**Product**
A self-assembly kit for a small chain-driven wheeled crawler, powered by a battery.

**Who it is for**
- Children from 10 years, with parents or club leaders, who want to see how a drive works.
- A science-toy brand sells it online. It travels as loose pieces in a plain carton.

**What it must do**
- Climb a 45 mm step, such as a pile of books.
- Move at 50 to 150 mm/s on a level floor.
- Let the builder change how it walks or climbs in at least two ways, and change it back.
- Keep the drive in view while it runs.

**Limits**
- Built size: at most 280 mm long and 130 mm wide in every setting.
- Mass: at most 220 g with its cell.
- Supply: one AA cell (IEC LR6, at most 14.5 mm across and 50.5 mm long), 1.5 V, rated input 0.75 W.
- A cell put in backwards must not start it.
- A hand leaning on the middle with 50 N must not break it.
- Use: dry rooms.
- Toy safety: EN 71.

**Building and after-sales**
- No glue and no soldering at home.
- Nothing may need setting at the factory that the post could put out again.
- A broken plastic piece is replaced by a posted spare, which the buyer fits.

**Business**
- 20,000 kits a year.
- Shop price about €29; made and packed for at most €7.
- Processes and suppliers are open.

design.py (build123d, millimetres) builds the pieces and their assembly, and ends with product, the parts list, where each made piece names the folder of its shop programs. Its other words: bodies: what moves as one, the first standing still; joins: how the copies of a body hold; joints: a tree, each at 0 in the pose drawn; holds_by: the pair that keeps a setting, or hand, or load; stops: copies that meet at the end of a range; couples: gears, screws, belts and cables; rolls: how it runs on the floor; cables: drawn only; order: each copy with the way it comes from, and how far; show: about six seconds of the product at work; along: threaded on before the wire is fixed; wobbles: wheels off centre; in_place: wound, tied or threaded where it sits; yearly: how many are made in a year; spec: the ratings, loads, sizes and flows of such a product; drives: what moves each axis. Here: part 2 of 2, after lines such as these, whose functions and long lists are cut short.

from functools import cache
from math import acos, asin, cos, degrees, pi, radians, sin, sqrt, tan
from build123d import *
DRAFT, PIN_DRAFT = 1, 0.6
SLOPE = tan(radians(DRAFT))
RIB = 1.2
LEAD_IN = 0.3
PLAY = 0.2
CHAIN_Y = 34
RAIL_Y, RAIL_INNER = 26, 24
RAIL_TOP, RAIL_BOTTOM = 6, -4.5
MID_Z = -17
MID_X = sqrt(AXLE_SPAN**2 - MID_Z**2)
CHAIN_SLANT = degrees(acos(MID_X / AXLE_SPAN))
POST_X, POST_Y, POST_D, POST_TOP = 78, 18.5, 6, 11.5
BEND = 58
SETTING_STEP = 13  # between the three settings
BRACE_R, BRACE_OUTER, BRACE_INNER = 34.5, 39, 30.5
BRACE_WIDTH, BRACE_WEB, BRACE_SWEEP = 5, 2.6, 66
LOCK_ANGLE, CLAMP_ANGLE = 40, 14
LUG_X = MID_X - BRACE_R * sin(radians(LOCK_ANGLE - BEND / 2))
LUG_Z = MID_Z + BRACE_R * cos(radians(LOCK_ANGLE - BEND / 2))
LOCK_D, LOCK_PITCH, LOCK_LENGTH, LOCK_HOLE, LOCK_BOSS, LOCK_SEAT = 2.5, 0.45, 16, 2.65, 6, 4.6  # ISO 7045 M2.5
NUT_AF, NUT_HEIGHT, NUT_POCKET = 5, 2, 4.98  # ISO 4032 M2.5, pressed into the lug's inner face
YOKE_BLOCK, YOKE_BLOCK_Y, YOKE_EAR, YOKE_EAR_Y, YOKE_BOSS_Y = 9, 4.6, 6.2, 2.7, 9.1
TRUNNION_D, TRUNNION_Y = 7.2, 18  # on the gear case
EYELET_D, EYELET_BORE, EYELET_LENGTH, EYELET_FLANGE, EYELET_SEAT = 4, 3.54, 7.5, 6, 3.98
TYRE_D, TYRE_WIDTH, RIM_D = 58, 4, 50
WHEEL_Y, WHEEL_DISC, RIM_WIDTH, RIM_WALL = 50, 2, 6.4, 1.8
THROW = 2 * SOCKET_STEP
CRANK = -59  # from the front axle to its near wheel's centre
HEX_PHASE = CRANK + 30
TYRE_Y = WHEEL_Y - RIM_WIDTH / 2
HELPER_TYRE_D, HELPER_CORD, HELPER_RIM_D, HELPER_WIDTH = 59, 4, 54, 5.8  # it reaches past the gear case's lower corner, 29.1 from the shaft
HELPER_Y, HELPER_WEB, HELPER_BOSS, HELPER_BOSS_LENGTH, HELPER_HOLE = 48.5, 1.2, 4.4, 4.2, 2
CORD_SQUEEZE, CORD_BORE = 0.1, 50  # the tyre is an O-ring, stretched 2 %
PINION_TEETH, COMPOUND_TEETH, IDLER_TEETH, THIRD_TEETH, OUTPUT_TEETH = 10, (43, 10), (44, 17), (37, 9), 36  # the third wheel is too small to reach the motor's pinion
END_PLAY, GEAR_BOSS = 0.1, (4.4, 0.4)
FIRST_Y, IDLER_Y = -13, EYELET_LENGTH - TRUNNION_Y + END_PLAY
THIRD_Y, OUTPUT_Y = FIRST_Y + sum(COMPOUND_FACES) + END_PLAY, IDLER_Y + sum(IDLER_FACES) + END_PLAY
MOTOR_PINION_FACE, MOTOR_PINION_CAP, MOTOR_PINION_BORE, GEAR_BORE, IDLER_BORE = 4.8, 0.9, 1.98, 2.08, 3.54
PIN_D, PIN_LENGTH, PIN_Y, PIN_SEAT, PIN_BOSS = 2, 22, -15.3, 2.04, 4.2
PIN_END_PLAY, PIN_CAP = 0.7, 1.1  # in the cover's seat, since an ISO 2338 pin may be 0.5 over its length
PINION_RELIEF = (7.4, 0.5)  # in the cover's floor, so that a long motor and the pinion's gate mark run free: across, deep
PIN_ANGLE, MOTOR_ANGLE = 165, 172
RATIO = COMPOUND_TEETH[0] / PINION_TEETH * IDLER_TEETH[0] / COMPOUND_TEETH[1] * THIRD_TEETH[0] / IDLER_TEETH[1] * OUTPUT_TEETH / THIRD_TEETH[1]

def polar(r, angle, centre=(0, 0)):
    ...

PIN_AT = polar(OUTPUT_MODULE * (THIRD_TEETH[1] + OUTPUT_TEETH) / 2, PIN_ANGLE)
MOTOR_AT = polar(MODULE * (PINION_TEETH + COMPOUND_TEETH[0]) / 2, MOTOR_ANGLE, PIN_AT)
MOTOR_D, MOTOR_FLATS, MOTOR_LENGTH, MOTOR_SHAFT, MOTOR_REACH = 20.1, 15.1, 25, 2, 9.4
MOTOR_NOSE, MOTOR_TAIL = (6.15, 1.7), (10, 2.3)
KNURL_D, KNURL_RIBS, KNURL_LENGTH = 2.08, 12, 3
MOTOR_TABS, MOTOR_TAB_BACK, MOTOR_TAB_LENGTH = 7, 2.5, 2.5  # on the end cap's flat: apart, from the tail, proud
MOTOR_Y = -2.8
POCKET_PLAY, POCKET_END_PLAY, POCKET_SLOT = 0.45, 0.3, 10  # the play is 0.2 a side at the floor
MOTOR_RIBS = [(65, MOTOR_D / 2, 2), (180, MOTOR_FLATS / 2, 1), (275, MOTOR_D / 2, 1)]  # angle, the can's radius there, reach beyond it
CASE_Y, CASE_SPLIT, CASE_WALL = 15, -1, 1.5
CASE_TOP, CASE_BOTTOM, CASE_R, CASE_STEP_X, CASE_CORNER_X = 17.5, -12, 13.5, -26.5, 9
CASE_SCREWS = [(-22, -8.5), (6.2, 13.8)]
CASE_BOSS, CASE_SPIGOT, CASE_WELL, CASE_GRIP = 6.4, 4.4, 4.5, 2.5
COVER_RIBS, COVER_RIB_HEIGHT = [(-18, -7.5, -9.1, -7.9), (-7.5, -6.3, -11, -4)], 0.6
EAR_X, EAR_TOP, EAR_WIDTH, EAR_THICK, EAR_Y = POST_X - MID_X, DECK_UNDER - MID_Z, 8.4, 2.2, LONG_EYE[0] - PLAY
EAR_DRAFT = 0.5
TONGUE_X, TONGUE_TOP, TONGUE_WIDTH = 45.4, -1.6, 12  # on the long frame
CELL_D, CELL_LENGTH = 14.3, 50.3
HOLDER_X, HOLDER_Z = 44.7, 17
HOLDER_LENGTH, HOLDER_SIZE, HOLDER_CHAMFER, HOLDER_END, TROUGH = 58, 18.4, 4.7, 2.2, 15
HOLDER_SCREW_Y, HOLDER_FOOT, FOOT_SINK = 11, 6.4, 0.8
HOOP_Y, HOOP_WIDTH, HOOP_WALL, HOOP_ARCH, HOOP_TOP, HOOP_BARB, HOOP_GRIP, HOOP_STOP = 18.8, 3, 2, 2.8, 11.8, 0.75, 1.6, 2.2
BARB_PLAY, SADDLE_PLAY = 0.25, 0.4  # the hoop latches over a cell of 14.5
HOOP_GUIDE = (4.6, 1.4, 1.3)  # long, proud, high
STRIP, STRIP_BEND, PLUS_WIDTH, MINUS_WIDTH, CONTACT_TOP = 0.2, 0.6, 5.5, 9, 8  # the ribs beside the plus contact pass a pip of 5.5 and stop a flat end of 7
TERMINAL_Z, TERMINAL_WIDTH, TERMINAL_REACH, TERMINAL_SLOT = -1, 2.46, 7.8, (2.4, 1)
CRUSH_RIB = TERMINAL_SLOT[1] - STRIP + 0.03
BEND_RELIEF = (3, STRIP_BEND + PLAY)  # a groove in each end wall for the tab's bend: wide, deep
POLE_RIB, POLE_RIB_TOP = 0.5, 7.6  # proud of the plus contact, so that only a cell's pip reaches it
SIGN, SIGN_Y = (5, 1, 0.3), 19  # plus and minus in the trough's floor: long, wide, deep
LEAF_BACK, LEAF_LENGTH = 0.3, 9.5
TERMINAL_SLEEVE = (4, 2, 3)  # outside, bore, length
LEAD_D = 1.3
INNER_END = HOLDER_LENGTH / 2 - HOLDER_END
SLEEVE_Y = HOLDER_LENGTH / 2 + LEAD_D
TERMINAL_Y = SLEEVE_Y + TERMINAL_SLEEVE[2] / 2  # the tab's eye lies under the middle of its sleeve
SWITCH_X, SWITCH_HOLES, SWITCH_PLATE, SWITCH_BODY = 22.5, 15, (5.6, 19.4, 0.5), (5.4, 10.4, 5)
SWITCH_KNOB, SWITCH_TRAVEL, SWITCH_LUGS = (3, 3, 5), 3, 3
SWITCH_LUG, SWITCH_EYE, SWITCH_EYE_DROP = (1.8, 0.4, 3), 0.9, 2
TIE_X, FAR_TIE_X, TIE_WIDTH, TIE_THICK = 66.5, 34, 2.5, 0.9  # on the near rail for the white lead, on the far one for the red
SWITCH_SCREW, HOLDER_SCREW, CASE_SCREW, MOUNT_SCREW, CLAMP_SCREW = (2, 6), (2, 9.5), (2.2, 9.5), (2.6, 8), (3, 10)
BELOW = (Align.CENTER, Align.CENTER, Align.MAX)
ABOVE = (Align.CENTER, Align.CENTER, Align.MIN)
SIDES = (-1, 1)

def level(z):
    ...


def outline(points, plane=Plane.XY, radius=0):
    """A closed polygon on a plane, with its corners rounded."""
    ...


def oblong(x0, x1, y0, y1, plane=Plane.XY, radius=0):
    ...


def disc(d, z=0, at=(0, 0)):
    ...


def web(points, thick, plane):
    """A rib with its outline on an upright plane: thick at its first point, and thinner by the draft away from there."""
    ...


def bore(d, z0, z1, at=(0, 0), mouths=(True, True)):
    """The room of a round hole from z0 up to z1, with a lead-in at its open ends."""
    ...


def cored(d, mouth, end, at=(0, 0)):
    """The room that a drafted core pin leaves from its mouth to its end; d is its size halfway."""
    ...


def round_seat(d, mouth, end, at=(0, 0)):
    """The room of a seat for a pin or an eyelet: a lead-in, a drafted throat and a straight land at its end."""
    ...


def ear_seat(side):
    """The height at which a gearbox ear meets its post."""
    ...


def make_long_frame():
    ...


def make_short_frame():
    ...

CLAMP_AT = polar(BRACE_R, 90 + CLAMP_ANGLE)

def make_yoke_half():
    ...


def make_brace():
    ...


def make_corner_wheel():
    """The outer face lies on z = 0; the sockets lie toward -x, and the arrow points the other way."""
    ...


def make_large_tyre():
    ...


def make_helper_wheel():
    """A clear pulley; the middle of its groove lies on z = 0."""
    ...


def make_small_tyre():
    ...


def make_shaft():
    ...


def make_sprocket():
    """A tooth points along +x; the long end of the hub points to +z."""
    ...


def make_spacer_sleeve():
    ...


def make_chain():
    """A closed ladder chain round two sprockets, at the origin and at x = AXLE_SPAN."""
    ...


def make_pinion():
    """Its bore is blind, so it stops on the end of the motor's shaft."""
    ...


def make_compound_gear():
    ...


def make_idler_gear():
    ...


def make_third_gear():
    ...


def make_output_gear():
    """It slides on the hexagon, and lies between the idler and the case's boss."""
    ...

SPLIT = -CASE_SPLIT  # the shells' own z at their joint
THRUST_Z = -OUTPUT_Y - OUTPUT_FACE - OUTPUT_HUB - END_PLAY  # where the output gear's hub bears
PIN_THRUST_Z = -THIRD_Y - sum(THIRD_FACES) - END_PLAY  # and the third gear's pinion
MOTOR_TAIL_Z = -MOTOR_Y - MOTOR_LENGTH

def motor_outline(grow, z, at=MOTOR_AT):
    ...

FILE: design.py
def case_outline(inset):
    """The case seen from the side, beside the motor: its outside, or with inset the room within."""
    hump = (EAR_X - EAR_WIDTH / 2 + inset, EAR_X + EAR_WIDTH / 2 - inset)
    left = MOTOR_AT[0] if inset else CASE_STEP_X
    with BuildSketch(level(SPLIT)) as side:
        Circle(CASE_R - inset)
        Polygon((left, CASE_BOTTOM + inset), (0, CASE_BOTTOM + inset), polar(CASE_R - inset, 12), (CASE_CORNER_X - inset, CASE_TOP - inset), (hump[1], CASE_TOP - inset), (hump[1], EAR_TOP - inset),
                (hump[0], EAR_TOP - inset), (hump[0], CASE_TOP - inset), (left, CASE_TOP - inset), align=None)
        if inset:  # solid corners for the screws
            for (x, y), way in zip(CASE_SCREWS, SIDES):
                with Locations((x + way * CASE_BOSS / 2, y + way * CASE_BOSS / 2)):
                    RectangleRounded(2 * CASE_BOSS, 2 * CASE_BOSS, CASE_BOSS / 2, mode=Mode.SUBTRACT)
    return side.sketch


def case_ear(way):
    """An ear under the deck with an open slot for its screw; way is 1 on the near shell and -1 on the far one."""
    lean = tan(radians(EAR_DRAFT))
    start, end = way * (CASE_Y - CASE_WALL), way * EAR_Y
    top = lambda z: EAR_TOP - abs(z - SPLIT) * lean
    under = lambda z: top(way * POST_Y) - EAR_THICK + (abs(z) - POST_Y) * lean
    with BuildPart() as ear:
        extrude(outline([(top(SPLIT), SPLIT), (top(end), end), (under(end), end), (under(start), start), (EAR_TOP - 1, start), (EAR_TOP - 1, SPLIT)], Plane.YZ.offset(EAR_X)), EAR_WIDTH, both=True)
        with BuildSketch(Plane.XZ):
            half = EAR_WIDTH / 2 - 0.1
            Polygon(*[(EAR_X + x, z) for x, z in [(-half, SPLIT), (half, SPLIT), (half - 0.6, end), (0.6 - half, end)][::way]], align=None)
            with Locations((EAR_X, way * (POST_Y + 3))):
                SlotCenterToCenter(6, MOUNT_SCREW[0] + PLAY, rotation=90, mode=Mode.SUBTRACT)
        extrude(amount=-30, mode=Mode.INTERSECT)
    return ear.part


def tongue_hole():
    return extrude(Plane.XZ.offset(MID_Z - TONGUE_TOP) * disc(MOUNT_SCREW[0] + PLAY, at=(TONGUE_X - MID_X, SPLIT)), EAR_THICK + 1, both=True)


def case_tongue(way):
    """Half of the third mounting point, which keeps the ears from twisting; its hole lies on the shells' joint."""
    x, top = TONGUE_X - MID_X, TONGUE_TOP - MID_Z
    with BuildPart() as tongue:
        extrude(oblong(x - POST_D / 2 - 0.5, MOTOR_AT[0] - MOTOR_FLATS / 2 + 2, top - EAR_THICK, top, level(SPLIT), 0.4), way * TONGUE_WIDTH / 2, taper=EAR_DRAFT)
        add(tongue_hole(), mode=Mode.SUBTRACT)
    return tongue.part


def trunnion(way):
    """The boss on a shell's outside that takes an eyelet, and on which the short frame rests while it is fitted."""
    r, face, end = TRUNNION_D / 2, way * CASE_Y, way * TRUNNION_Y
    with BuildPart() as boss:
        revolve(outline([(0, face), (r, face), (r - 0.03, end - way * LEAD_IN), (r - 0.03 - LEAD_IN, end), (0, end)], Plane.XZ), Axis.Z)
    return boss.part


def lead_slot():
    """The room along the motor's front flat that passes its terminals and leads."""
    half, deep = POCKET_SLOT / 2, SPLIT - MOTOR_TAIL_Z
    wide = half + deep * SLOPE
    with BuildPart() as slot:
        extrude(outline([(MOTOR_AT[1] + y, z) for y, z in ((-wide, SPLIT), (-half, MOTOR_TAIL_Z), (half, MOTOR_TAIL_Z), (wide, SPLIT))], Plane.YZ.offset(MOTOR_AT[0])), -2 * MOTOR_D)
    return slot.part


@cache
def make_gear_cover():
    depth, floor = CASE_Y - SPLIT, CASE_Y - CASE_WALL
    with BuildPart() as cover:
        extrude(case_outline(0), depth, taper=DRAFT)
        extrude(motor_outline(CASE_WALL + POCKET_PLAY, SPLIT), depth, taper=DRAFT)
        add(case_tongue(1))
        extrude(case_outline(CASE_WALL), depth - CASE_WALL, taper=DRAFT, mode=Mode.SUBTRACT)
        extrude(motor_outline(POCKET_PLAY, SPLIT), depth - CASE_WALL, taper=DRAFT, mode=Mode.SUBTRACT)
        # ribs that centre the can's front, each with a pip that gives way to a long motor
        foot = POCKET_END_PLAY - MOTOR_Y
        for angle, can, reach in MOTOR_RIBS:
            plane = Plane((*MOTOR_AT, 0), x_dir=polar(1, angle), z_dir=polar(1, angle - 90))
            shoulder = [(can, foot), (can + 0.02, SPLIT + 0.5), (can + POCKET_PLAY + 0.1, SPLIT), (can + reach, SPLIT)]
            add(web([(can + reach, floor), (can - 2.8, floor), (can - 2.4, foot), *shoulder], 1.4, plane))
            extrude(disc(0.8, foot, polar(can - 1.5, angle, MOTOR_AT)), -POCKET_END_PLAY, taper=35)
        # relief opposite the pinion's end
        extrude(disc(PINION_RELIEF[0], floor, MOTOR_AT), PINION_RELIEF[1], taper=30, mode=Mode.SUBTRACT)
        # ribs and a screw boss on the outside
        for rib in COVER_RIBS:
            extrude(oblong(*rib, level(CASE_Y)), COVER_RIB_HEIGHT, taper=10)
        extrude(disc(5.6, CASE_Y, CASE_SCREWS[0]), COVER_RIB_HEIGHT, taper=10)
        add(case_ear(1))
        add(trunnion(1))
        add(round_seat(EYELET_SEAT, TRUNNION_Y, floor), mode=Mode.SUBTRACT)
        # seat for the gear pin, with a boss inside on which the first gear bears
        seat_end = PIN_END_PLAY - PIN_Y
        extrude(disc(PIN_BOSS, CASE_Y, PIN_AT), seat_end + PIN_CAP - CASE_Y, taper=5)
        extrude(disc(GEAR_BOSS[0], floor, PIN_AT), -GEAR_BOSS[1], taper=5)
        add(bore(PIN_SEAT, floor - GEAR_BOSS[1], seat_end, PIN_AT, (True, False)), mode=Mode.SUBTRACT)
        for at in CASE_SCREWS:
            pilot_end = SPLIT - CASE_GRIP + CASE_SCREW[1] + 0.7
            add(cored(0.82 * CASE_SCREW[0], SPLIT, pilot_end, at), mode=Mode.SUBTRACT)
            add(bore(CASE_SPIGOT + 0.1, SPLIT, SPLIT + 1.4, at, (False, False)), mode=Mode.SUBTRACT)
            extrude(disc(3.6, CASE_Y + COVER_RIB_HEIGHT, at), pilot_end + RIB - CASE_Y - COVER_RIB_HEIGHT, taper=DRAFT, mode=Mode.SUBTRACT)
    return cover.part


@cache
def make_gear_case():
    depth, floor, tail = CASE_Y + SPLIT, CASE_WALL - CASE_Y, MOTOR_TAIL_Z
    with BuildPart() as case:
        extrude(case_outline(0), -depth, taper=DRAFT)
        add(case_tongue(-1))
        # pocket for the motor, with a slot for its leads and a hole that centres its tail boss
        extrude(motor_outline(CASE_WALL + POCKET_PLAY, SPLIT), tail - CASE_WALL - SPLIT, taper=PIN_DRAFT)
        extrude(motor_outline(POCKET_PLAY, SPLIT), tail - SPLIT, taper=PIN_DRAFT, mode=Mode.SUBTRACT)
        with BuildPart(mode=Mode.SUBTRACT):  # room for the gears, behind the pocket's wall
            extrude(case_outline(CASE_WALL), depth - CASE_WALL, taper=DRAFT)
            mirror(about=level(SPLIT), mode=Mode.REPLACE)
            extrude(oblong(MOTOR_AT[0] + MOTOR_FLATS / 2 + POCKET_PLAY + RIB, 2 * CASE_R, -30, 30, level(SPLIT)), -depth, taper=PIN_DRAFT, mode=Mode.INTERSECT)
        add(lead_slot(), mode=Mode.SUBTRACT)
        extrude(disc(MOTOR_TAIL[0] + 0.1, tail, MOTOR_AT), -CASE_WALL, mode=Mode.SUBTRACT)
        # bosses for the gear pin and the middle shaft
        extrude(disc(PIN_BOSS + 2 * (PIN_THRUST_Z - floor) * SLOPE, floor, PIN_AT), PIN_THRUST_Z - floor, taper=DRAFT)
        add(web([(PIN_AT[0] - 1.5, floor), (PIN_AT[0] - 4.5, floor), (PIN_AT[0] - 4.5, PIN_THRUST_Z - 1), (PIN_AT[0] - 1.5, PIN_THRUST_Z - 1)], 2, Plane.XZ.offset(-PIN_AT[1])))
        pin_end = -PIN_Y - PIN_LENGTH
        add(round_seat(PIN_SEAT, PIN_THRUST_Z, pin_end, PIN_AT), mode=Mode.SUBTRACT)
        extrude(disc(2.4, -CASE_Y, PIN_AT), CASE_Y + pin_end - CASE_WALL, taper=DRAFT, mode=Mode.SUBTRACT)
        extrude(disc(TRUNNION_D, floor), THRUST_Z - floor, taper=DRAFT)
        add(case_ear(-1))
        add(trunnion(-1))
        add(round_seat(EYELET_SEAT, -TRUNNION_Y, floor), mode=Mode.SUBTRACT)
        add(cored(EYELET_D + 0.1, THRUST_Z, floor), mode=Mode.SUBTRACT)
        for at in CASE_SCREWS:
            extrude(disc(CASE_SPIGOT, SPLIT, at), 1.2, taper=3)
            add(cored(CASE_SCREW[0] + 0.12, SPLIT - CASE_GRIP, SPLIT + 1.2, at), mode=Mode.SUBTRACT)
            extrude(disc(CASE_WELL + 0.1, -CASE_Y, at), depth - CASE_GRIP, taper=PIN_DRAFT, mode=Mode.SUBTRACT)
    return case.part


# ---------------------------------------------------------------- cell holder


HOLDER_SHOULDER = HOLDER_SIZE / 2 - HOLDER_CHAMFER
TROUGH_FLOOR = -CELL_D / 2
FOOT_Z = RAIL_TOP - FOOT_SINK - HOLDER_Z


def holder_slots(side):
    """Two windows and the terminal's slot in an end wall; a crush rib on the slot's floor grips the tab."""
    with BuildPart() as slots:
        with BuildSketch(Plane.XZ.offset(-side * HOLDER_LENGTH / 2)):
            with Locations((-6.4, 0), (6.4, 0)):
                Rectangle(1.8, 6.6)
            with Locations((0, TERMINAL_Z + (STRIP - TERMINAL_SLOT[1]) / 2)):
                Rectangle(*TERMINAL_SLOT)
            with Locations((0, TERMINAL_Z + STRIP / 2 - TERMINAL_SLOT[1])):
                Circle(CRUSH_RIB, mode=Mode.SUBTRACT)
        extrude(amount=side * (HOLDER_END + 0.3))
    return slots.part


@cache
def make_cell_holder():
    """The cell's axis is the y axis."""
    a, b = HOLDER_SIZE / 2, HOLDER_SHOULDER
    lean = 2 * b * SLOPE
    with BuildPart() as holder:
        extrude(outline([(a, -b), (a - lean, b), (b, a), (-b, a), (lean - a, b), (-a, -b), (-b, -a), (b, -a)], Plane.XZ), HOLDER_LENGTH / 2, both=True)
        chamfer(holder.faces().filter_by(Axis.Y).edges(), 0.6)
        with BuildPart(mode=Mode.SUBTRACT):
            t, seat = TROUGH / 2, sqrt(2) * (CELL_D / 2 + 0.02)  # flanks at 45 degrees centre the cell
            cheek = seat + TROUGH_FLOOR
            extrude(outline([(cheek, TROUGH_FLOOR), (t, t - seat), (t + lean, b), (a + 1, b), (a + 1, a + 1), (-a - 1, a + 1), (-a - 1, b), (-t - lean, b), (-t, t - seat), (-cheek, TROUGH_FLOOR)], Plane.XZ), HOLDER_LENGTH, both=True)
            end = INNER_END - 0.02
            extrude(outline([(end - 0.1, -a), (end + 0.23, a + 1), (-end - 0.23, a + 1), (0.1 - end, -a)], Plane.YZ), HOLDER_SIZE, both=True, mode=Mode.INTERSECT)
        # finger scallops
        with BuildSketch(Plane.YZ):
            with Locations((0, 21)):
                Circle(20.5)
            Rectangle(40, 20, mode=Mode.INTERSECT)
        extrude(amount=HOLDER_SIZE, both=True, mode=Mode.SUBTRACT)
        # windows and terminal slots in the ends
        for side in SIDES:
            add(holder_slots(side), mode=Mode.SUBTRACT)
            relief = oblong(-BEND_RELIEF[0] / 2 - 0.2, BEND_RELIEF[0] / 2 + 0.2, side * (INNER_END - 1), side * (INNER_END + BEND_RELIEF[1] + 0.2), level(a))
            extrude(relief, TERMINAL_Z - a, taper=DRAFT, mode=Mode.SUBTRACT)
            # a square ledge for each barb of the hoop, between two stops
            for hand in SIDES:
                ledge = oblong(hand * (a - HOOP_BARB - PLAY), hand * (a + 1), side * (HOOP_Y - HOOP_WIDTH - 0.3), side * (HOOP_Y + HOOP_WIDTH + 0.3), level(-b))
                extrude(ledge, -HOOP_STOP, mode=Mode.SUBTRACT)
                stop = [(hand * (a - 1.2), -b), (hand * (a - PLAY), -b), (hand * (a - PLAY - 0.1), -b - HOOP_STOP), (hand * (a - HOOP_STOP - 0.5), -b - HOOP_STOP)]
                for k in SIDES:
                    beside = side * HOOP_Y + k * (HOOP_WIDTH + RIB + PLAY) / 2
                    add(web(stop, RIB, Plane.XZ.offset(beside)))
                    extrude(oblong(hand * (a - 1.4), hand * (a - 0.3), beside - RIB / 2, beside + RIB / 2, level(b)), 0.8, taper=5)
            # feet
            at = (0, side * HOLDER_SCREW_Y)
            extrude(disc(HOLDER_FOOT, -a, at), FOOT_Z + a)
            with Locations((*at, TROUGH_FLOOR)):
                CounterSinkHole(HOLDER_SCREW[0] / 2 + 0.1, 2.1, counter_sink_angle=90)
        for hand in SIDES:
            # guide blocks beside the hoop at the minus end
            edge = HOOP_Y - (HOOP_WIDTH + PLAY) / 2
            extrude(oblong(hand * (a - 1.65), hand * (a + HOOP_GUIDE[1]), -edge, HOOP_GUIDE[0] - edge, level(-b)), 2 * b + HOOP_GUIDE[2], taper=DRAFT)
            # ribs beside the plus contact
            face = INNER_END - STRIP - POLE_RIB
            rib = [(INNER_END + 0.5, TROUGH_FLOOR - 0.5), (face - 0.1, TROUGH_FLOOR - 0.5), (face + 0.04, POLE_RIB_TOP - 1), (INNER_END + 0.2, POLE_RIB_TOP), (INNER_END + 0.5, POLE_RIB_TOP)]
            add(web(rib, 1.6, Plane.YZ.offset(hand * (PLUS_WIDTH / 2 + 1))))
        with BuildSketch(level(TROUGH_FLOOR)):
            with Locations((0, -SIGN_Y), (0, SIGN_Y)):
                Rectangle(*SIGN[:2])
            with Locations((0, SIGN_Y)):
                Rectangle(*SIGN[:2], rotation=90)
        extrude(amount=-SIGN[2], mode=Mode.SUBTRACT)
    return holder.part


@cache
def make_cell_hoop():
    a, b = HOLDER_SIZE / 2, HOLDER_SHOULDER
    out, under, barb = a + HOOP_WALL, HOOP_TOP - HOOP_ARCH, -b - BARB_PLAY
    half = [(b - 0.6, under), (a - 1.2, b + 0.03), (a + 0.05, b + 0.03), (a + 0.05, barb), (a - HOOP_BARB, barb), (a - HOOP_BARB, barb - 0.6), (a + 0.6, barb - 3.2), (out, barb - 3.2), (out, -b),
            (out + HOOP_GRIP, -b), (out + HOOP_GRIP, b + 1.6), (out - 0.3, b + 1.6), (b + 0.7, HOOP_TOP)]
    with BuildPart() as hoop:
        extrude(outline(half + [(-x, y) for x, y in reversed(half)]), HOOP_WIDTH / 2, both=True)
        with BuildSketch(level(-HOOP_WIDTH / 2)):  # saddle over the cell
            Polygon((-2.4, CELL_D / 2 - 1), (2.4, CELL_D / 2 - 1), (3.4, under), (-3.4, under), align=None)
            Circle(CELL_D / 2 + SADDLE_PLAY, mode=Mode.SUBTRACT)
        extrude(amount=RIB)
    return hoop.part


def strip_side(legs):
    """A bent strip seen from the side: straights and turns to the left, from the tip of its terminal tab."""
    at, heading = Vector(-TERMINAL_REACH, TERMINAL_Z), 0
    r = STRIP_BEND + STRIP / 2
    path = []
    for length, turn in legs:
        way = Vector(polar(1, heading))
        path.append(Edge.make_line(at, at + way * length))
        at += way * length
        if turn:
            hand = 1 if turn > 0 else -1
            centre = at + Vector(polar(r, heading + hand * 90))
            path.append(Edge.make_three_point_arc(at, centre + Vector(polar(r, heading - hand * 90 + turn / 2)), centre + Vector(polar(r, heading - hand * 90 + turn))))
            heading += turn
            at = centre + Vector(polar(r, heading - hand * 90))
    return Wire(path)


BEND_R = STRIP_BEND + STRIP / 2
TAB_LEG = TERMINAL_REACH + STRIP / 2 - BEND_R
LEAF_ANGLE = degrees(asin((2 * INNER_END - CELL_LENGTH - 2 * STRIP - 2 * BEND_R - LEAF_BACK) / LEAF_LENGTH))  # its tip lies on the cell
PLUS_LEGS = [(TAB_LEG, 90), (CONTACT_TOP - TERMINAL_Z - BEND_R, 0)]
MINUS_LEGS = [(TAB_LEG, 90), (CONTACT_TOP - TERMINAL_Z - 2 * BEND_R, -90), (LEAF_BACK, LEAF_ANGLE - 90), (LEAF_LENGTH, 0)]
TERMINAL_EYE, TERMINAL_EYE_AT = 1, INNER_END + TERMINAL_REACH - TERMINAL_Y  # across, and from the tab's tip
NECK = 0.6  # of the tab, past its bend


def contact(legs, width):
    """The end wall's inner face lies on x = 0, and the cell on +x; y is up."""
    path = strip_side(legs)
    shoulder = TERMINAL_Z + BEND_R + NECK
    with BuildPart() as strip:
        with BuildSketch(Plane(path @ 0, x_dir=(0, 1, 0), z_dir=(1, 0, 0))):
            Rectangle(STRIP, width)
        sweep(path=path)
        for side in SIDES:
            extrude(oblong(-TERMINAL_REACH - 1, 1, TERMINAL_Z - 1, shoulder, level(side * TERMINAL_WIDTH / 2)), side * width, mode=Mode.SUBTRACT)
        with Locations(Plane.XZ.offset(-TERMINAL_Z)):
            with Locations((TERMINAL_EYE_AT - TERMINAL_REACH, 0)):
                Cylinder(TERMINAL_EYE / 2, 2, mode=Mode.SUBTRACT)
    return strip.part


@cache
def make_plus_contact():
    return contact(PLUS_LEGS, PLUS_WIDTH)


@cache
def make_minus_contact():
    return contact(MINUS_LEGS, MINUS_WIDTH)


@cache
def make_terminal_sleeve():
    with BuildPart() as sleeve:
        with BuildSketch():
            Circle(TERMINAL_SLEEVE[0] / 2)
            Circle(TERMINAL_SLEEVE[1] / 2, mode=Mode.SUBTRACT)
        extrude(amount=TERMINAL_SLEEVE[2])
    return sleeve.part


# ---------------------------------------------------------------- bought parts


@cache
def make_motor():
    with BuildPart() as motor:
        extrude(motor_outline(0, 0, (0, 0)), -MOTOR_LENGTH)
        extrude(disc(MOTOR_NOSE[0]), MOTOR_NOSE[1])
        extrude(disc(MOTOR_TAIL[0], -MOTOR_LENGTH), -MOTOR_TAIL[1])
        with Locations(*[(-(MOTOR_FLATS + MOTOR_TAB_LENGTH) / 2, side * MOTOR_TABS / 2, MOTOR_TAB_BACK - MOTOR_LENGTH) for side in SIDES]):
            Box(MOTOR_TAB_LENGTH, 1.8, 0.4)
        extrude(disc(MOTOR_SHAFT + 0.04, MOTOR_NOSE[1]), -MOTOR_LENGTH - MOTOR_NOSE[1] - 1.05, mode=Mode.SUBTRACT)
    return motor.part


@cache
def make_motor_rotor():
    with BuildPart() as rotor:
        extrude(disc(MOTOR_SHAFT, MOTOR_REACH), -MOTOR_REACH - MOTOR_LENGTH - 1)
        chamfer(rotor.edges().filter_by(GeomType.CIRCLE), 0.2)
        with BuildSketch(level(MOTOR_REACH - 0.6)):  # straight knurl that bites into the pinion
            with PolarLocations(KNURL_D / 2 - 0.1, KNURL_RIBS):
                RegularPolygon(0.1, 3)
        extrude(amount=-KNURL_LENGTH)
    return rotor.part


@cache
def make_output_bush():
    """An eyelet in which the middle shaft runs; its flange bears on z = 0."""
    r, wall = EYELET_D / 2, (EYELET_D - EYELET_BORE) / 2
    with BuildPart() as bush:
        revolve(outline([(r - wall, -EYELET_LENGTH), (r, -EYELET_LENGTH), (r, 0), (EYELET_FLANGE / 2, 0), (EYELET_FLANGE / 2, wall), (r, wall), (r - wall, 0)], Plane.XZ), Axis.Z)
    return bush.part


@cache
def make_gear_pin():
    with BuildPart() as pin:
        Cylinder(PIN_D / 2, PIN_LENGTH, align=ABOVE)
        chamfer(pin.edges().filter_by(GeomType.CIRCLE), 0.2)
    return pin.part


@cache
def make_cell():
    with BuildPart() as cell:
        Cylinder(CELL_D / 2, CELL_LENGTH - 1.2, align=ABOVE)
        fillet(cell.edges().filter_by(GeomType.CIRCLE), 0.5)
        Cylinder(2.55, CELL_LENGTH, align=ABOVE)
    return cell.part


@cache
def make_switch():
    with BuildPart() as switch:
        with BuildSketch():
            RectangleRounded(*SWITCH_PLATE[:2], 1.2)
            with GridLocations(0, SWITCH_HOLES, 1, 2):
                Circle(SWITCH_SCREW[0] / 2 + 0.1, mode=Mode.SUBTRACT)
        extrude(amount=SWITCH_PLATE[2])
        Box(*SWITCH_BODY, align=BELOW)
        with Locations((0, 0, -SWITCH_BODY[2])):
            with GridLocations(0, SWITCH_LUGS, 1, 3):
                Box(*SWITCH_LUG, align=BELOW)
        extrude(Plane.XZ * disc(SWITCH_EYE, at=(0, -SWITCH_BODY[2] - SWITCH_EYE_DROP)), 2 * SWITCH_LUGS, both=True, mode=Mode.SUBTRACT)
        with Locations((0, 0, -2)):
            Box(SWITCH_KNOB[0] + 0.1, SWITCH_KNOB[1] + SWITCH_TRAVEL, 3, align=ABOVE, mode=Mode.SUBTRACT)
            Box(SWITCH_KNOB[0] + 1.1, SWITCH_KNOB[1] + 2 * SWITCH_TRAVEL + 0.6, 1.6, align=ABOVE, mode=Mode.SUBTRACT)
    return switch.part


@cache
def make_switch_knob():
    with BuildPart() as knob:
        with Locations((0, 0, -1.97)):
            Box(SWITCH_KNOB[0] + 1, SWITCH_KNOB[1] + SWITCH_TRAVEL, 1.54, align=ABOVE)
            Box(*SWITCH_KNOB[:2], SWITCH_KNOB[2] + 2.47, align=ABOVE)
        with Locations((0, 0, SWITCH_KNOB[2] + 0.5)):
            with GridLocations(0, 0.9, 1, 3):
                Box(SWITCH_KNOB[0], 0.3, 0.5, mode=Mode.SUBTRACT)
    return knob.part


@cache
def make_cable_tie():
    """Drawn round the near rail, in the plane across it; turned round, it fits the far one."""
    room = (-RAIL_Y - 0.4, -RAIL_INNER + 2.2, RAIL_BOTTOM - 0.25, RAIL_TOP + 0.02)
    with BuildPart() as tie:
        with BuildSketch():
            add(oblong(room[0] - TIE_THICK, room[1] + TIE_THICK, room[2] - TIE_THICK, room[3] + TIE_THICK, radius=1 + TIE_THICK))
            add(oblong(*room, radius=1), mode=Mode.SUBTRACT)
        extrude(amount=TIE_WIDTH / 2, both=True)
        extrude(oblong(room[0] + 1.5, room[1] + 1, room[2] - 3.4, room[2] - 0.2, radius=0.6), 2.2, both=True)
    return tie.part


def cross_recess(d, top):
    with BuildPart() as room:
        for plane in (Plane.XZ, Plane.YZ):
            extrude(outline([(-0.55 * d, top), (0.55 * d, top), (0.15 * d, top - 0.5 * d), (-0.15 * d, top - 0.5 * d)], plane), 0.11 * d, both=True)
    return room.part


@cache
def pan_screw(d, length, head_d, head, point):
    with BuildPart() as screw:
        with BuildSketch(Plane.XZ) as section:
            tip = [(0.1 * d, -length), (d / 2, 0.8 * d - length)] if point else [(d / 2 - 0.35, -length), (d / 2, 0.35 - length)]
            Polygon((0, -length), *tip, (d / 2, 0), (head_d / 2, 0), (head_d / 2, head), (0, head), align=None)
            fillet(section.vertices().group_by(Axis.Y)[-1].sort_by(Axis.X)[-1], 0.55 * head)
        revolve(axis=Axis.Z)
        add(cross_recess(d, head), mode=Mode.SUBTRACT)
    return screw.part


def tapping_screw(d, length):
    return pan_screw(d, length, 1.9 * d, 0.83 * d, True)


def make_switch_screw():
    return tapping_screw(*SWITCH_SCREW)


def make_case_screw():
    return tapping_screw(*CASE_SCREW)


def make_mount_screw():
    return tapping_screw(*MOUNT_SCREW)


def make_clamp_screw():
    return tapping_screw(*CLAMP_SCREW)


def make_lock_screw():
    return pan_screw(LOCK_D, LOCK_LENGTH, 5, 2.1, False)


@cache
def make_lock_nut():
    flat, corner = NUT_AF / 2, NUT_AF / sqrt(3)
    with BuildPart() as nut:
        with BuildSketch():
            RegularPolygon(flat, 6, major_radius=False)
            Circle(LOCK_D / 2, mode=Mode.SUBTRACT)
        extrude(amount=NUT_HEIGHT)
        revolve(outline([(0, 0), (flat - 0.05, 0), (corner + 0.1, 0.35), (corner + 0.1, NUT_HEIGHT - 0.35), (flat - 0.05, NUT_HEIGHT), (0, NUT_HEIGHT)], Plane.XZ), Axis.Z, mode=Mode.INTERSECT)
    return nut.part


@cache
def make_holder_screw():
    d, length = HOLDER_SCREW
    with BuildPart() as screw:
        revolve(outline([(0, -length), (0.1 * d, -length), (d / 2, 0.8 * d - length), (d / 2, -d / 2), (d, 0), (0, 0)], Plane.XZ), Axis.Z)
        add(cross_recess(d, 0), mode=Mode.SUBTRACT)
    return screw.part


# ---------------------------------------------------------------- places

MID = Pos(MID_X, 0, MID_Z)
SHORT = MID * Rot(0, BEND, 0) * Rot(0, 0, 180) * MID.inverse()
REAR_AT = (SHORT.position.X, SHORT.position.Z)
MID_AT = (MID_X, MID_Z)
FRONT_AT = (0, 0)


def across(at, y, turn=0, flip=False):
    """A piece with its z across the body, toward the near side or, flipped, the far side."""
    return Pos(at[0], y, at[1]) * Rot(90, 0, 0) * Rot(0, 0, turn) * Rot(180 if flip else 0, 0, 0)


def in_case(at):
    return MID_X + at[0], MID_Z + at[1]


def meshed(wheel_turn, wheel_teeth, toward, teeth):
    """How a pinion stands that meshes with a wheel; toward is the way from the wheel to it."""
    return toward + 180 - (wheel_turn - toward) * wheel_teeth / teeth + 180 / teeth


THIRD_TURN = meshed(HEX_PHASE, OUTPUT_TEETH, PIN_ANGLE, THIRD_TEETH[1])
IDLER_TURN = meshed(THIRD_TURN, THIRD_TEETH[0], PIN_ANGLE - 180, IDLER_TEETH[1])
FIRST_TURN = meshed(IDLER_TURN, IDLER_TEETH[0], PIN_ANGLE, COMPOUND_TEETH[1])
PINION_TURN = meshed(FIRST_TURN, COMPOUND_TEETH[0], MOTOR_ANGLE, PINION_TEETH)

# Corner wheels as axle, side and crank angle: front near, front far, rear near, rear far
CORNERS = [(FRONT_AT, -1, CRANK), (FRONT_AT, 1, CRANK + 180), (REAR_AT, -1, CRANK + 180), (REAR_AT, 1, CRANK)]
YOKE = across(MID_AT, 0, -BEND / 2)
OTHER_HALF = Rot(0, 180, 0)
MOUNTS = [*[(POST_X, side * POST_Y, ear_seat(side)) for side in SIDES], (TONGUE_X, CASE_SPLIT, TONGUE_TOP)]
HOLDER = Pos(HOLDER_X, 0, HOLDER_Z) * Rot(0, 0, 180)  # plus on the near side, so that the short frame goes ahead
SWITCH = Pos(SWITCH_X, 0, RAIL_TOP)
FRONT_LOCK = (LUG_X, LUG_Z)
REAR_LOCK = polar(BRACE_R, 90 - BEND / 2 - LOCK_ANGLE, MID_AT)


def stance():
    """In mid-stride it stands on both front tyres and the far rear one."""
    near, far, _, rear = (across(polar(THROW, crank, at), side * TYRE_Y).position for at, side, crank in CORNERS)
    up = (rear - near).cross(far - near).normalized()
    height = (TYRE_D - TYRE_WIDTH) / 2 * sqrt(1 - up.Y**2) + TYRE_WIDTH / 2
    middle = MID.position
    return Plane(middle - up * ((middle - near).dot(up) + height), x_dir=Vector(0, 1, 0).cross(up), z_dir=up).location.inverse()


STANCE = stance()

if __name__ == "__main__":
    assembly = Compound(children=[
        STANCE * make_long_frame(),  # Long frame-1
        STANCE * SHORT * make_short_frame(),  # Short frame-1
        *[STANCE * YOKE * half * make_yoke_half() for half in (Rot(), OTHER_HALF)],  # Yoke half
        STANCE * YOKE * make_brace(),  # Brace-1
        *[STANCE * YOKE * half * Pos(*CLAMP_AT, YOKE_EAR_Y) * make_clamp_screw() for half in (Rot(), OTHER_HALF)],  # Clamp screw
        *[STANCE * across(at, LOCK_SEAT, flip=True) * make_lock_screw() for at in (FRONT_LOCK, REAR_LOCK)],  # Lock screw
        *[STANCE * across(at, -BRACE_WIDTH / 2, turn) * make_lock_nut() for at, turn in ((FRONT_LOCK, 30), (REAR_LOCK, 30 - BEND))],  # Lock nut
        STANCE * across(MID_AT, 0) * make_gear_case(),  # Gear case-1
        STANCE * across(MID_AT, 0) * make_gear_cover(),  # Gear cover-1
        *[STANCE * across(MID_AT, side * TRUNNION_Y, flip=side > 0) * make_output_bush() for side in SIDES],  # Output bush
        *[STANCE * across(in_case(at), CASE_SPLIT + CASE_GRIP, flip=True) * make_case_screw() for at in CASE_SCREWS],  # Case screw
        *[STANCE * Pos(x, y, seat - EAR_THICK) * Rot(180, 0, 0) * make_mount_screw() for x, y, seat in MOUNTS],  # Mount screw
        STANCE * across(in_case(MOTOR_AT), MOTOR_Y) * make_motor(),  # Motor-1
        STANCE * across(in_case(MOTOR_AT), MOTOR_Y) * make_motor_rotor(),  # Motor rotor-1
        STANCE * across(in_case(MOTOR_AT), MOTOR_Y - MOTOR_REACH - MOTOR_PINION_CAP, PINION_TURN) * make_pinion(),  # Pinion-1
        STANCE * across(in_case(PIN_AT), PIN_Y, flip=True) * make_gear_pin(),  # Gear pin-1
        STANCE * across(in_case(PIN_AT), FIRST_Y, FIRST_TURN) * make_compound_gear(),  # Compound gear-1
        STANCE * across(in_case(PIN_AT), THIRD_Y, THIRD_TURN) * make_third_gear(),  # Third gear-1
        STANCE * across(MID_AT, IDLER_Y, IDLER_TURN) * make_idler_gear(),  # Idler gear-1
        STANCE * across(MID_AT, OUTPUT_Y, HEX_PHASE) * make_output_gear(),  # Output gear-1
        *[STANCE * across(at, 0, HEX_PHASE) * make_shaft() for at in (FRONT_AT, MID_AT, REAR_AT)],  # Shaft
        STANCE * across(FRONT_AT, CHAIN_Y, HEX_PHASE) * make_sprocket(),  # Sprocket-1
        STANCE * across(MID_AT, CHAIN_Y, HEX_PHASE + 180, True) * make_sprocket(),  # Sprocket-2
        STANCE * across(MID_AT, -CHAIN_Y, HEX_PHASE) * make_sprocket(),  # Sprocket-3
        STANCE * across(REAR_AT, -CHAIN_Y, HEX_PHASE + 180, True) * make_sprocket(),  # Sprocket-4
        STANCE * across(FRONT_AT, CHAIN_Y, -CHAIN_SLANT) * make_chain(),  # Chain-1
        STANCE * across(MID_AT, -CHAIN_Y, CHAIN_SLANT - BEND) * make_chain(),  # Chain-2
        *[STANCE * across(at, side * (RAIL_Y + PLAY), flip=side > 0) * make_spacer_sleeve() for at, side in ((FRONT_AT, -1), (REAR_AT, 1))],  # Spacer sleeve
        *[STANCE * across(polar(THROW, crank, at), side * WHEEL_Y, crank, side > 0) * make_corner_wheel() for at, side, crank in CORNERS],  # Corner wheel
        *[STANCE * across(polar(THROW, crank, at), side * TYRE_Y) * make_large_tyre() for at, side, crank in CORNERS],  # Large tyre

        *[STANCE * across(MID_AT, side * HELPER_Y, HEX_PHASE, side > 0) * make_helper_wheel() for side in SIDES],  # Helper wheel
        *[STANCE * across(MID_AT, side * HELPER_Y) * make_small_tyre() for side in SIDES],  # Small tyre
        STANCE * HOLDER * make_cell_holder(),  # Cell holder-1
        *[STANCE * HOLDER * Pos(0, side * HOLDER_SCREW_Y, TROUGH_FLOOR - 0.1) * make_holder_screw() for side in SIDES],  # Holder screw
        STANCE * HOLDER * Pos(0, INNER_END, 0) * Rot(0, 0, -90) * Rot(90, 0, 0) * make_plus_contact(),  # Plus contact-1
        STANCE * HOLDER * Pos(0, -INNER_END, 0) * Rot(0, 0, 90) * Rot(90, 0, 0) * make_minus_contact(),  # Minus contact-1
        *[STANCE * HOLDER * across((0, TERMINAL_Z), side * SLEEVE_Y, flip=side > 0) * make_terminal_sleeve() for side in SIDES],  # Terminal sleeve
        STANCE * HOLDER * across((0, 0), INNER_END - STRIP - CELL_LENGTH, flip=True) * make_cell(),  # Cell-1
        *[STANCE * HOLDER * across((0, 0), side * HOOP_Y) * make_cell_hoop() for side in SIDES],  # Cell hoop
        STANCE * SWITCH * make_switch(),  # Switch-1
        STANCE * SWITCH * Pos(0, SWITCH_TRAVEL / 2, 0) * make_switch_knob(),  # Switch knob-1
        *[STANCE * SWITCH * Pos(0, side * SWITCH_HOLES / 2, SWITCH_PLATE[2]) * make_switch_screw() for side in SIDES],  # Switch screw
        STANCE * Plane.YZ.offset(TIE_X).location * make_cable_tie(),  # Cable tie-1
        STANCE * Plane.YZ.offset(FAR_TIE_X).location * Rot(0, 180, 0) * make_cable_tie(),  # Cable tie-2
    ])

ORANGE, VIOLET, BRIGHT = "#ffa800 plastic", "#3b2f9e plastic", "chrome"


def made(name, material, finish, **more):
    return {name: {"folder": name.lower().replace(" ", "_"), "material": material, "finish": finish, **more}}


def tapping(size):
    return {"bought": f"TAPPING {size[0]}x{size[1]}", "finish": BRIGHT}


def point(x, y, z):
    return [round(v, 4) for v in (STANCE * Pos(x, y, z)).position]


def way(x, y, z):
    return [round(v, 6) for v in (STANCE * Pos(x, y, z)).position - STANCE.position]


def hinge(name, on, moves, at, y=0, **more):
    return {"name": name, "type": "hinge", "on": on, "moves": moves, "at": point(at[0], y, at[1]), "axis": NEAR, **more}


def lock(name, frame, at):
    """A screw that clamps the brace to the nut in a frame's lug."""
    return {"name": name, "type": "screw", "on": frame, "moves": name, "at": point(at[0], -BRACE_WIDTH / 2, at[1]), "axis": FAR, "pitch": LOCK_PITCH, "range": [0, LOCK_OUT], "comes_out": True}


def put(copies, side, travel):
    return {"put": copies.split(", "), "from": side, "travel": travel}


def lead(colour, *places):
    """A lead on the long frame through places, each with its heading."""
    return {"d": LEAD_D, "finish": f"{colour} plastic", "through": [["long frame", point(*at), way(*heading)] for at, heading in places]}


NEAR, FAR, UP, DOWN = way(0, -1, 0), way(0, 1, 0), way(0, 0, 1), way(0, 0, -1)
SHORT_UP = way(sin(radians(BEND)), 0, cos(radians(BEND)))
LOCK_OUT = round(360 * (LOCK_LENGTH + 0.2) / LOCK_PITCH)
TERMINAL_HEIGHT = HOLDER_Z + TERMINAL_Z
LUG_END = RAIL_TOP - SWITCH_BODY[2] - SWITCH_EYE_DROP
TAB_X, TAB_Y, TAB_Z = in_case(MOTOR_AT)[0] - MOTOR_FLATS / 2 - MOTOR_TAB_LENGTH, MOTOR_Y + MOTOR_LENGTH - MOTOR_TAB_BACK, in_case(MOTOR_AT)[1]

# The FA-130's low-current winding (18100). The highest step asks 0.085 N m of the middle shaft; a cell that is down to 1.3 V still gives 0.13.
# At a stall the output gear's teeth bend with 25 MPa, where acetal yields at 65, so there is no clutch.
MOTOR = "FA-130 brushed DC motor, knurled shaft, 1.5 V, 0.5 A at 0.7 mN m, 1.05 A and 1.7 mN m stalled"
MOTOR_RPM, MOTOR_RATED, MOTOR_STALL, EFFICIENCY = 5200, 0.0007, 0.0017, 0.65  # on the level; N m; of four stages
RATED_TORQUE, PEAK_TORQUE = (round(torque * RATIO * EFFICIENCY, 3) for torque in (MOTOR_RATED, MOTOR_STALL))
SLIDE_SWITCH = "slide switch SPDT 12 V 2 A with solder lugs, flange holes 15 apart"

product = {
    "name": "Chain-driven crawler kit",
    "yearly": 20000,
    "pieces": {
        **made("Long frame", "PC", ORANGE),  # a hand's 50 N asks 35 MPa of it, too near ABS's yield
        **made("Short frame", "ABS", ORANGE),
        **made("Yoke half", "ABS", ORANGE),
        **made("Brace", "ABS", ORANGE),
        **made("Corner wheel", "ABS", ORANGE),
        **made("Large tyre", "rubber NR", "black rubber"),
        **made("Helper wheel", "ABS", "clear"),  # the transparent grade: polycarbonate would craze on the shaft
        **made("Sprocket", "ABS", ORANGE),
        **made("Spacer sleeve", "ABS", ORANGE),
        **made("Shaft", "steel C45", "nickel"),  # free of lead, since children handle it
        **made("Gear case", "PC", "clear"),
        **made("Gear cover", "PC", "clear"),
        **made("Pinion", "acetal (POM)", VIOLET),
        **made("Compound gear", "PA6", VIOLET),
        **made("Idler gear", "acetal (POM)", VIOLET),
        **made("Third gear", "PA6", VIOLET),
        **made("Output gear", "acetal (POM)", VIOLET),
        **made("Cell holder", "ABS", "#c4c4c2 plastic"),
        **made("Cell hoop", "ABS", ORANGE),
        **made("Plus contact", "phosphor bronze", "nickel"),
        **made("Minus contact", "phosphor bronze", "nickel", flexible=True),
        **made("Terminal sleeve", "rubber EPDM", "black rubber"),
        "Small tyre": {"bought": f"ORING {CORD_BORE}x{HELPER_CORD}", "material": "rubber NBR", "finish": "black rubber"},
        "Output bush": {"bought": f"brass eyelet {EYELET_D} x {EYELET_LENGTH} for a 3 mm hexagon shaft", "material": "brass C260", "finish": "brass", "grams": 0.2},
        "Chain": {"bought": "ladder chain, 7.5 mm pitch, 32 snap-together links", "material": "acetal (POM)", "finish": "black plastic", "grams": 5},
        "Motor": {"bought": MOTOR, "material": "steel", "finish": "zinc steel", "grams": 16},
        "Motor rotor": {"bought": MOTOR, "material": "steel", "finish": "steel", "grams": 0.9},  # only the shaft: the armature is counted with the can
        "Gear pin": {"bought": f"ISO2338 {PIN_D}x{PIN_LENGTH}"},
        "Cell": {"bought": "CELL AA", "finish": "gold", "grams": 23},
        "Switch": {"bought": SLIDE_SWITCH, "material": "steel", "finish": "blackened steel", "grams": 1.3},
        "Switch knob": {"bought": SLIDE_SWITCH, "material": "PA6", "finish": "black plastic", "grams": 0.2},
        "Cable tie": {"bought": "nylon cable tie 2.5 x 100", "material": "PA6", "finish": "white plastic", "grams": 0.2},
        "Switch screw": tapping(SWITCH_SCREW),
        "Case screw": tapping(CASE_SCREW),
        "Mount screw": tapping(MOUNT_SCREW),
        "Clamp screw": tapping(CLAMP_SCREW),
        "Holder screw": {"bought": "countersunk tapping screw for plastics 2 x 9.5", "material": "steel", "finish": BRIGHT, "grams": 0.2,
                         "threads": [{"male": True, "d": HOLDER_SCREW[0], "pitch": -0.9, "from": [0, 0, -1], "to": [0, 0, -HOLDER_SCREW[1]]}]},
        "Lock screw": {"bought": f"ISO7045 M{LOCK_D}x{LOCK_LENGTH}", "finish": BRIGHT},
        "Lock nut": {"bought": f"ISO4032 M{LOCK_D}", "finish": BRIGHT},
    },
    "bodies": {
        "long frame": ["Long frame-1"],
        "yoke": ["Yoke half-1", "Yoke half-2", "Brace-1", "Clamp screw-1", "Clamp screw-2"],
        "short frame": ["Short frame-1", "Lock nut-2", "Chain-2"],
        "middle shaft": ["Shaft-2", "Output gear-1", "Sprocket-2", "Sprocket-3", "Helper wheel-1", "Helper wheel-2", "Small tyre-1", "Small tyre-2"],
        "front axle": ["Shaft-1", "Sprocket-1", "Spacer sleeve-1", "Corner wheel-1", "Corner wheel-2", "Large tyre-1", "Large tyre-2"],
        "rear axle": ["Shaft-3", "Sprocket-4", "Spacer sleeve-2", "Corner wheel-3", "Corner wheel-4", "Large tyre-3", "Large tyre-4"],
        "rotor": ["Motor rotor-1", "Pinion-1"],
        "first gear": ["Compound gear-1"],
        "second gear": ["Idler gear-1"],
        "third gear": ["Third gear-1"],
        "switch knob": ["Switch knob-1"],
        "front lock": ["Lock screw-1"],
        "rear lock": ["Lock screw-2"],
    },
    "joins": [
        ["Pinion-1", "Motor rotor-1", "press"],
        ["Output bush-1", "Gear cover-1", "press"],
        ["Output bush-2", "Gear case-1", "press"],
        ["Lock nut-1", "Long frame-1", "press"],
        ["Lock nut-2", "Short frame-1", "press"],
        # The wheels are pushed on until the shaft meets the socket's floor, without barbs, since the user moves them to another socket.
        # Sprockets and output gear are keyed by the hexagon and slide on it: the wheels' hubs and the gear case shut them in.
        *[[f"Corner wheel-{k}", f"Shaft-{shaft}", "press"] for k, shaft in ((1, 1), (2, 1), (3, 3), (4, 3))],
        *[[f"Large tyre-{k}", f"Corner wheel-{k}", "press"] for k in (1, 2, 3, 4)],
        *[[f"Helper wheel-{k}", "Shaft-2", "press"] for k in (1, 2)],
        *[[f"Small tyre-{k}", f"Helper wheel-{k}", "press"] for k in (1, 2)],
        *[[f"Cell hoop-{k}", "Cell holder-1", "snap"] for k in (1, 2)],
        ["Minus contact-1", "Cell holder-1", "press"],
        ["Plus contact-1", "Cell holder-1", "press"],
        ["Terminal sleeve-1", "Minus contact-1", "press"],
        ["Terminal sleeve-2", "Plus contact-1", "press"],
        ["Cable tie-1", "Long frame-1", "tie"],
        ["Cable tie-2", "Long frame-1", "tie"],
    ],
    "joints": [
        hinge("drive", "long frame", "middle shaft", MID_AT),
        hinge("front axle", "long frame", "front axle", FRONT_AT),
        # Each bend has three settings, its ends and its middle; its screw comes out and goes back through the brace's next hole
        hinge("front bend", "long frame", "yoke", MID_AT, range=[-SETTING_STEP, SETTING_STEP], after={"front lock": LOCK_OUT}, holds_by=["Lock screw-1", "Brace-1"]),
        lock("front lock", "long frame", FRONT_LOCK),
        hinge("rear bend", "yoke", "short frame", MID_AT, range=[-SETTING_STEP, SETTING_STEP], after={"rear lock": LOCK_OUT}, holds_by=["Lock screw-2", "Brace-1"]),
        lock("rear lock", "short frame", REAR_LOCK),
        hinge("rear axle", "short frame", "rear axle", REAR_AT),
        hinge("third gear", "long frame", "third gear", in_case(PIN_AT), THIRD_Y),
        hinge("second gear", "long frame", "second gear", MID_AT, IDLER_Y),
        hinge("first gear", "long frame", "first gear", in_case(PIN_AT), FIRST_Y),
        hinge("rotor", "long frame", "rotor", in_case(MOTOR_AT), MOTOR_Y),
        {"name": "switch", "type": "slide", "on": "long frame", "moves": "switch knob", "at": point(SWITCH_X, 0, RAIL_TOP), "axis": NEAR, "range": [0, SWITCH_TRAVEL], "holds_by": ["Switch knob-1", "Switch-1"]},
    ],
    "stops": [{"joint": "switch", "at": at, "between": ["Switch knob-1", "Switch-1"]} for at in (0, SWITCH_TRAVEL)],
    "couples": [
        {"follows": "third gear", "drive": "drive", "ratio": -OUTPUT_TEETH / THIRD_TEETH[1], "between": ["Third gear-1", "Output gear-1"]},
        {"follows": "second gear", "drive": "third gear", "ratio": -THIRD_TEETH[0] / IDLER_TEETH[1], "between": ["Idler gear-1", "Third gear-1"]},
        {"follows": "first gear", "drive": "second gear", "ratio": -IDLER_TEETH[0] / COMPOUND_TEETH[1], "between": ["Compound gear-1", "Idler gear-1"]},
        {"follows": "rotor", "drive": "first gear", "ratio": -COMPOUND_TEETH[0] / PINION_TEETH, "between": ["Pinion-1", "Compound gear-1"]},
        {"follows": "front axle", "drive": "drive", "ratio": 1, "between": ["Sprocket-1", "Sprocket-2"], "belt": "Chain-1"},
        {"follows": "rear axle", "drive": "drive", "ratio": 1, "between": ["Sprocket-4", "Sprocket-3"], "belt": "Chain-2"},
    ],
    "drives": [{"joint": "drive", "by": ["Motor-1", "Motor rotor-1"], "rated": RATED_TORQUE, "peak": PEAK_TORQUE, "speed": round(MOTOR_RPM * 6 / RATIO)}],
    "rolls": {"along": [-1, 0, 0], "wheels": [[axle, f"Large tyre-{k}"] for k, axle in enumerate(["front axle"] * 2 + ["rear axle"] * 2, 1)], "driven_by": "front axle", "wobbles": True},
    # Supply: one alkaline AA cell, 1.5 V, 0.25 A on the level, 0.55 A at a step and 1.05 A stalled; contacts, 0.2 mm2 leads and the 2 A switch bear it, and it has no fuse.
    # Plus contact - white lead - the switch's near and middle lugs - red lead - motor - black lead - minus contact.
    # Motor, switch and leads come as one harness, soldered to the motor's tabs and into the eyes of the switch's lugs; the switch goes up through the deck's window.
    # The two free ends are twisted through the eyes of the contacts' tabs, and each sleeve is pushed over its eye and clamps the wire.
    # The switch is the stop. There is no driver, brake, encoder or sensor, and no lead crosses a joint.
    "cables": [
        lead("white", ((HOLDER_X + 0.3, -TERMINAL_Y, TERMINAL_HEIGHT + 0.7), (0.4, 1, 0)), ((HOLDER_X + 4, -SLEEVE_Y + 0.4, TERMINAL_HEIGHT + 0.3), (1, 0, -0.2)), ((56, -28.5, 12.5), (1, 1, -1)), ((60, -22.9, 6), (0.3, 0, -1)),
             ((TIE_X, -22.9, 1), (1, 0, -0.2)), ((70.5, -22.9, -4), (0, 0, -1)), ((TIE_X - 1, -22, -9.5), (-1, 0.2, 0)), ((44, -17, -6), (-1, 0.6, 0.1)), ((30, -4, -2), (-1, 0.3, 0)), ((SWITCH_X + 1, -SWITCH_LUGS, LUG_END), (-1, 0, 0))),
        lead("red", ((SWITCH_X + 1, 0, LUG_END), (1, 0.3, 0.2)), ((28, 10, 0.5), (0, 1, 0)), ((29, 21.3, 1), (1, 0.5, 0)), ((FAR_TIE_X, 22.9, 1), (1, 0, 0)),
             ((39.8, 21.5, -6), (0.4, -0.2, -1)), ((TAB_X, TAB_Y, TAB_Z - MOTOR_TABS / 2), (1, 0, 0))),
        lead("black", ((HOLDER_X + 0.3, TERMINAL_Y, TERMINAL_HEIGHT + 0.7), (0.4, -1, 0)), ((HOLDER_X + 4, SLEEVE_Y - 0.2, TERMINAL_HEIGHT + 2), (1, 0, 0.7)), ((55, 30.5, 22), (1, 0, 0.2)), ((63, 25, 16), (0, -1, -1.5)),
             ((61, 20, 5.5), (-0.7, -0.2, -1)), ((53, 20, 2.2), (-1, 0, 0)), ((43, 20, -3), (-0.2, 0, -1)), ((TAB_X, TAB_Y, TAB_Z + MOTOR_TABS / 2), (1, 0, 0))),
    ],
    "order": [
        {"put": ["Long frame-1"]}, put("Lock nut-1", FAR, 6),
        {"group": "motor", "steps": [{"put": ["Motor-1", "Motor rotor-1"]}, put("Pinion-1", NEAR, 10)]},  # the shaft's tail stands on the bench
        {"group": "cover", "steps": [{"put": ["Gear cover-1"]}, put("Output bush-1", NEAR, 12)]},
        {"group": "gearbox", "steps": [  # teeth, pin and bushes get silicone grease
            {"put": ["Gear case-1"]}, put("Output bush-2", FAR, 12), put("@motor", NEAR, 35), put("Gear pin-1", NEAR, 12), put("Shaft-2", NEAR, 70), put("Output gear-1", NEAR, 62),
            put("Third gear-1", NEAR, 20), put("Idler gear-1", NEAR, 50), put("Compound gear-1", NEAR, 15), put("@cover", NEAR, 50), put("Case screw-1, Case screw-2", FAR, 35)]},
        put("@gearbox", DOWN, 35), put("Mount screw-1, Mount screw-2, Mount screw-3", DOWN, 15),
        put("Switch-1, Switch knob-1", UP, 12), put("Switch screw-1, Switch screw-2", UP, 10),
        # The short frame rests on the trunnions and the brace is screwed to both lugs; then the eyes stand in line for the yoke's tubes.
        {"group": "rear frame", "steps": [{"put": ["Short frame-1"]}, put("Lock nut-2", FAR, 6)]}, put("@rear frame", SHORT_UP, 20),
        put("Brace-1", FAR, 10), put("Lock screw-1", FAR, 20), put("Lock screw-2", FAR, 20),
        put("Yoke half-1", NEAR, 55), put("Yoke half-2", FAR, 55), put("Clamp screw-1", NEAR, 15), put("Clamp screw-2", FAR, 15),
        put("Cell holder-1", UP, 10), put("Holder screw-1, Holder screw-2", UP, 25),
        put("Minus contact-1", NEAR, 10), put("Plus contact-1", FAR, 10), put("Terminal sleeve-1", FAR, 8), put("Terminal sleeve-2", NEAR, 8),  # each sleeve after its lead
        {"put": ["Cable tie-2"], "in_place": "tied"},  # before the chain closes off the far rail
        put("Shaft-1, Shaft-3", NEAR, 80),
        put("Sprocket-1, Sprocket-2, Spacer sleeve-2", FAR, 25), put("Sprocket-3, Sprocket-4, Spacer sleeve-1", NEAR, 25),
        {"put": ["Chain-1", "Chain-2"], "in_place": "wound"},  # laid round the sprockets and snapped shut
        *[step for k, side in ((1, NEAR), (2, FAR)) for step in (
            {"group": f"helper {k}", "steps": [{"put": [f"Helper wheel-{k}"]}, put(f"Small tyre-{k}", side, 8)]}, put(f"@helper {k}", side, 12))],
        *[step for k, side in ((1, NEAR), (2, FAR), (3, NEAR), (4, FAR)) for step in (
            {"group": f"wheel {k}", "steps": [{"put": [f"Corner wheel-{k}"]}, put(f"Large tyre-{k}", side, 15)]}, put(f"@wheel {k}", side, 12))],
        {"put": ["Cable tie-1"], "in_place": "tied"},
        put("Cell-1", UP, 20), put("Cell hoop-1, Cell hoop-2", UP, 20),
    ],
    "show": [
        {"move": {"switch": SWITCH_TRAVEL}, "seconds": 0.5},
        {"move": {"drive": -720}, "seconds": 4, "steady": True},  # the short frame goes ahead
        {"move": {"switch": 0}, "seconds": 0.3},
        {"move": {"front lock": LOCK_OUT, "rear lock": LOCK_OUT}, "seconds": 0.7},
        {"move": {"front bend": SETTING_STEP, "rear bend": SETTING_STEP}, "seconds": 0.8},
        {"move": {"front bend": 0, "rear bend": 0}, "seconds": 0.6},
        {"move": {"front lock": 0, "rear lock": 0}, "seconds": 0.6},
    ],
    "spec": {
        "size": [245, 115, 100],
        "grams": 195,
        "volts": 1.5,
        "watts": 0.75,
        "loads": [{"joint": "drive", "newton_metres": PEAK_TORQUE}],
    },
}
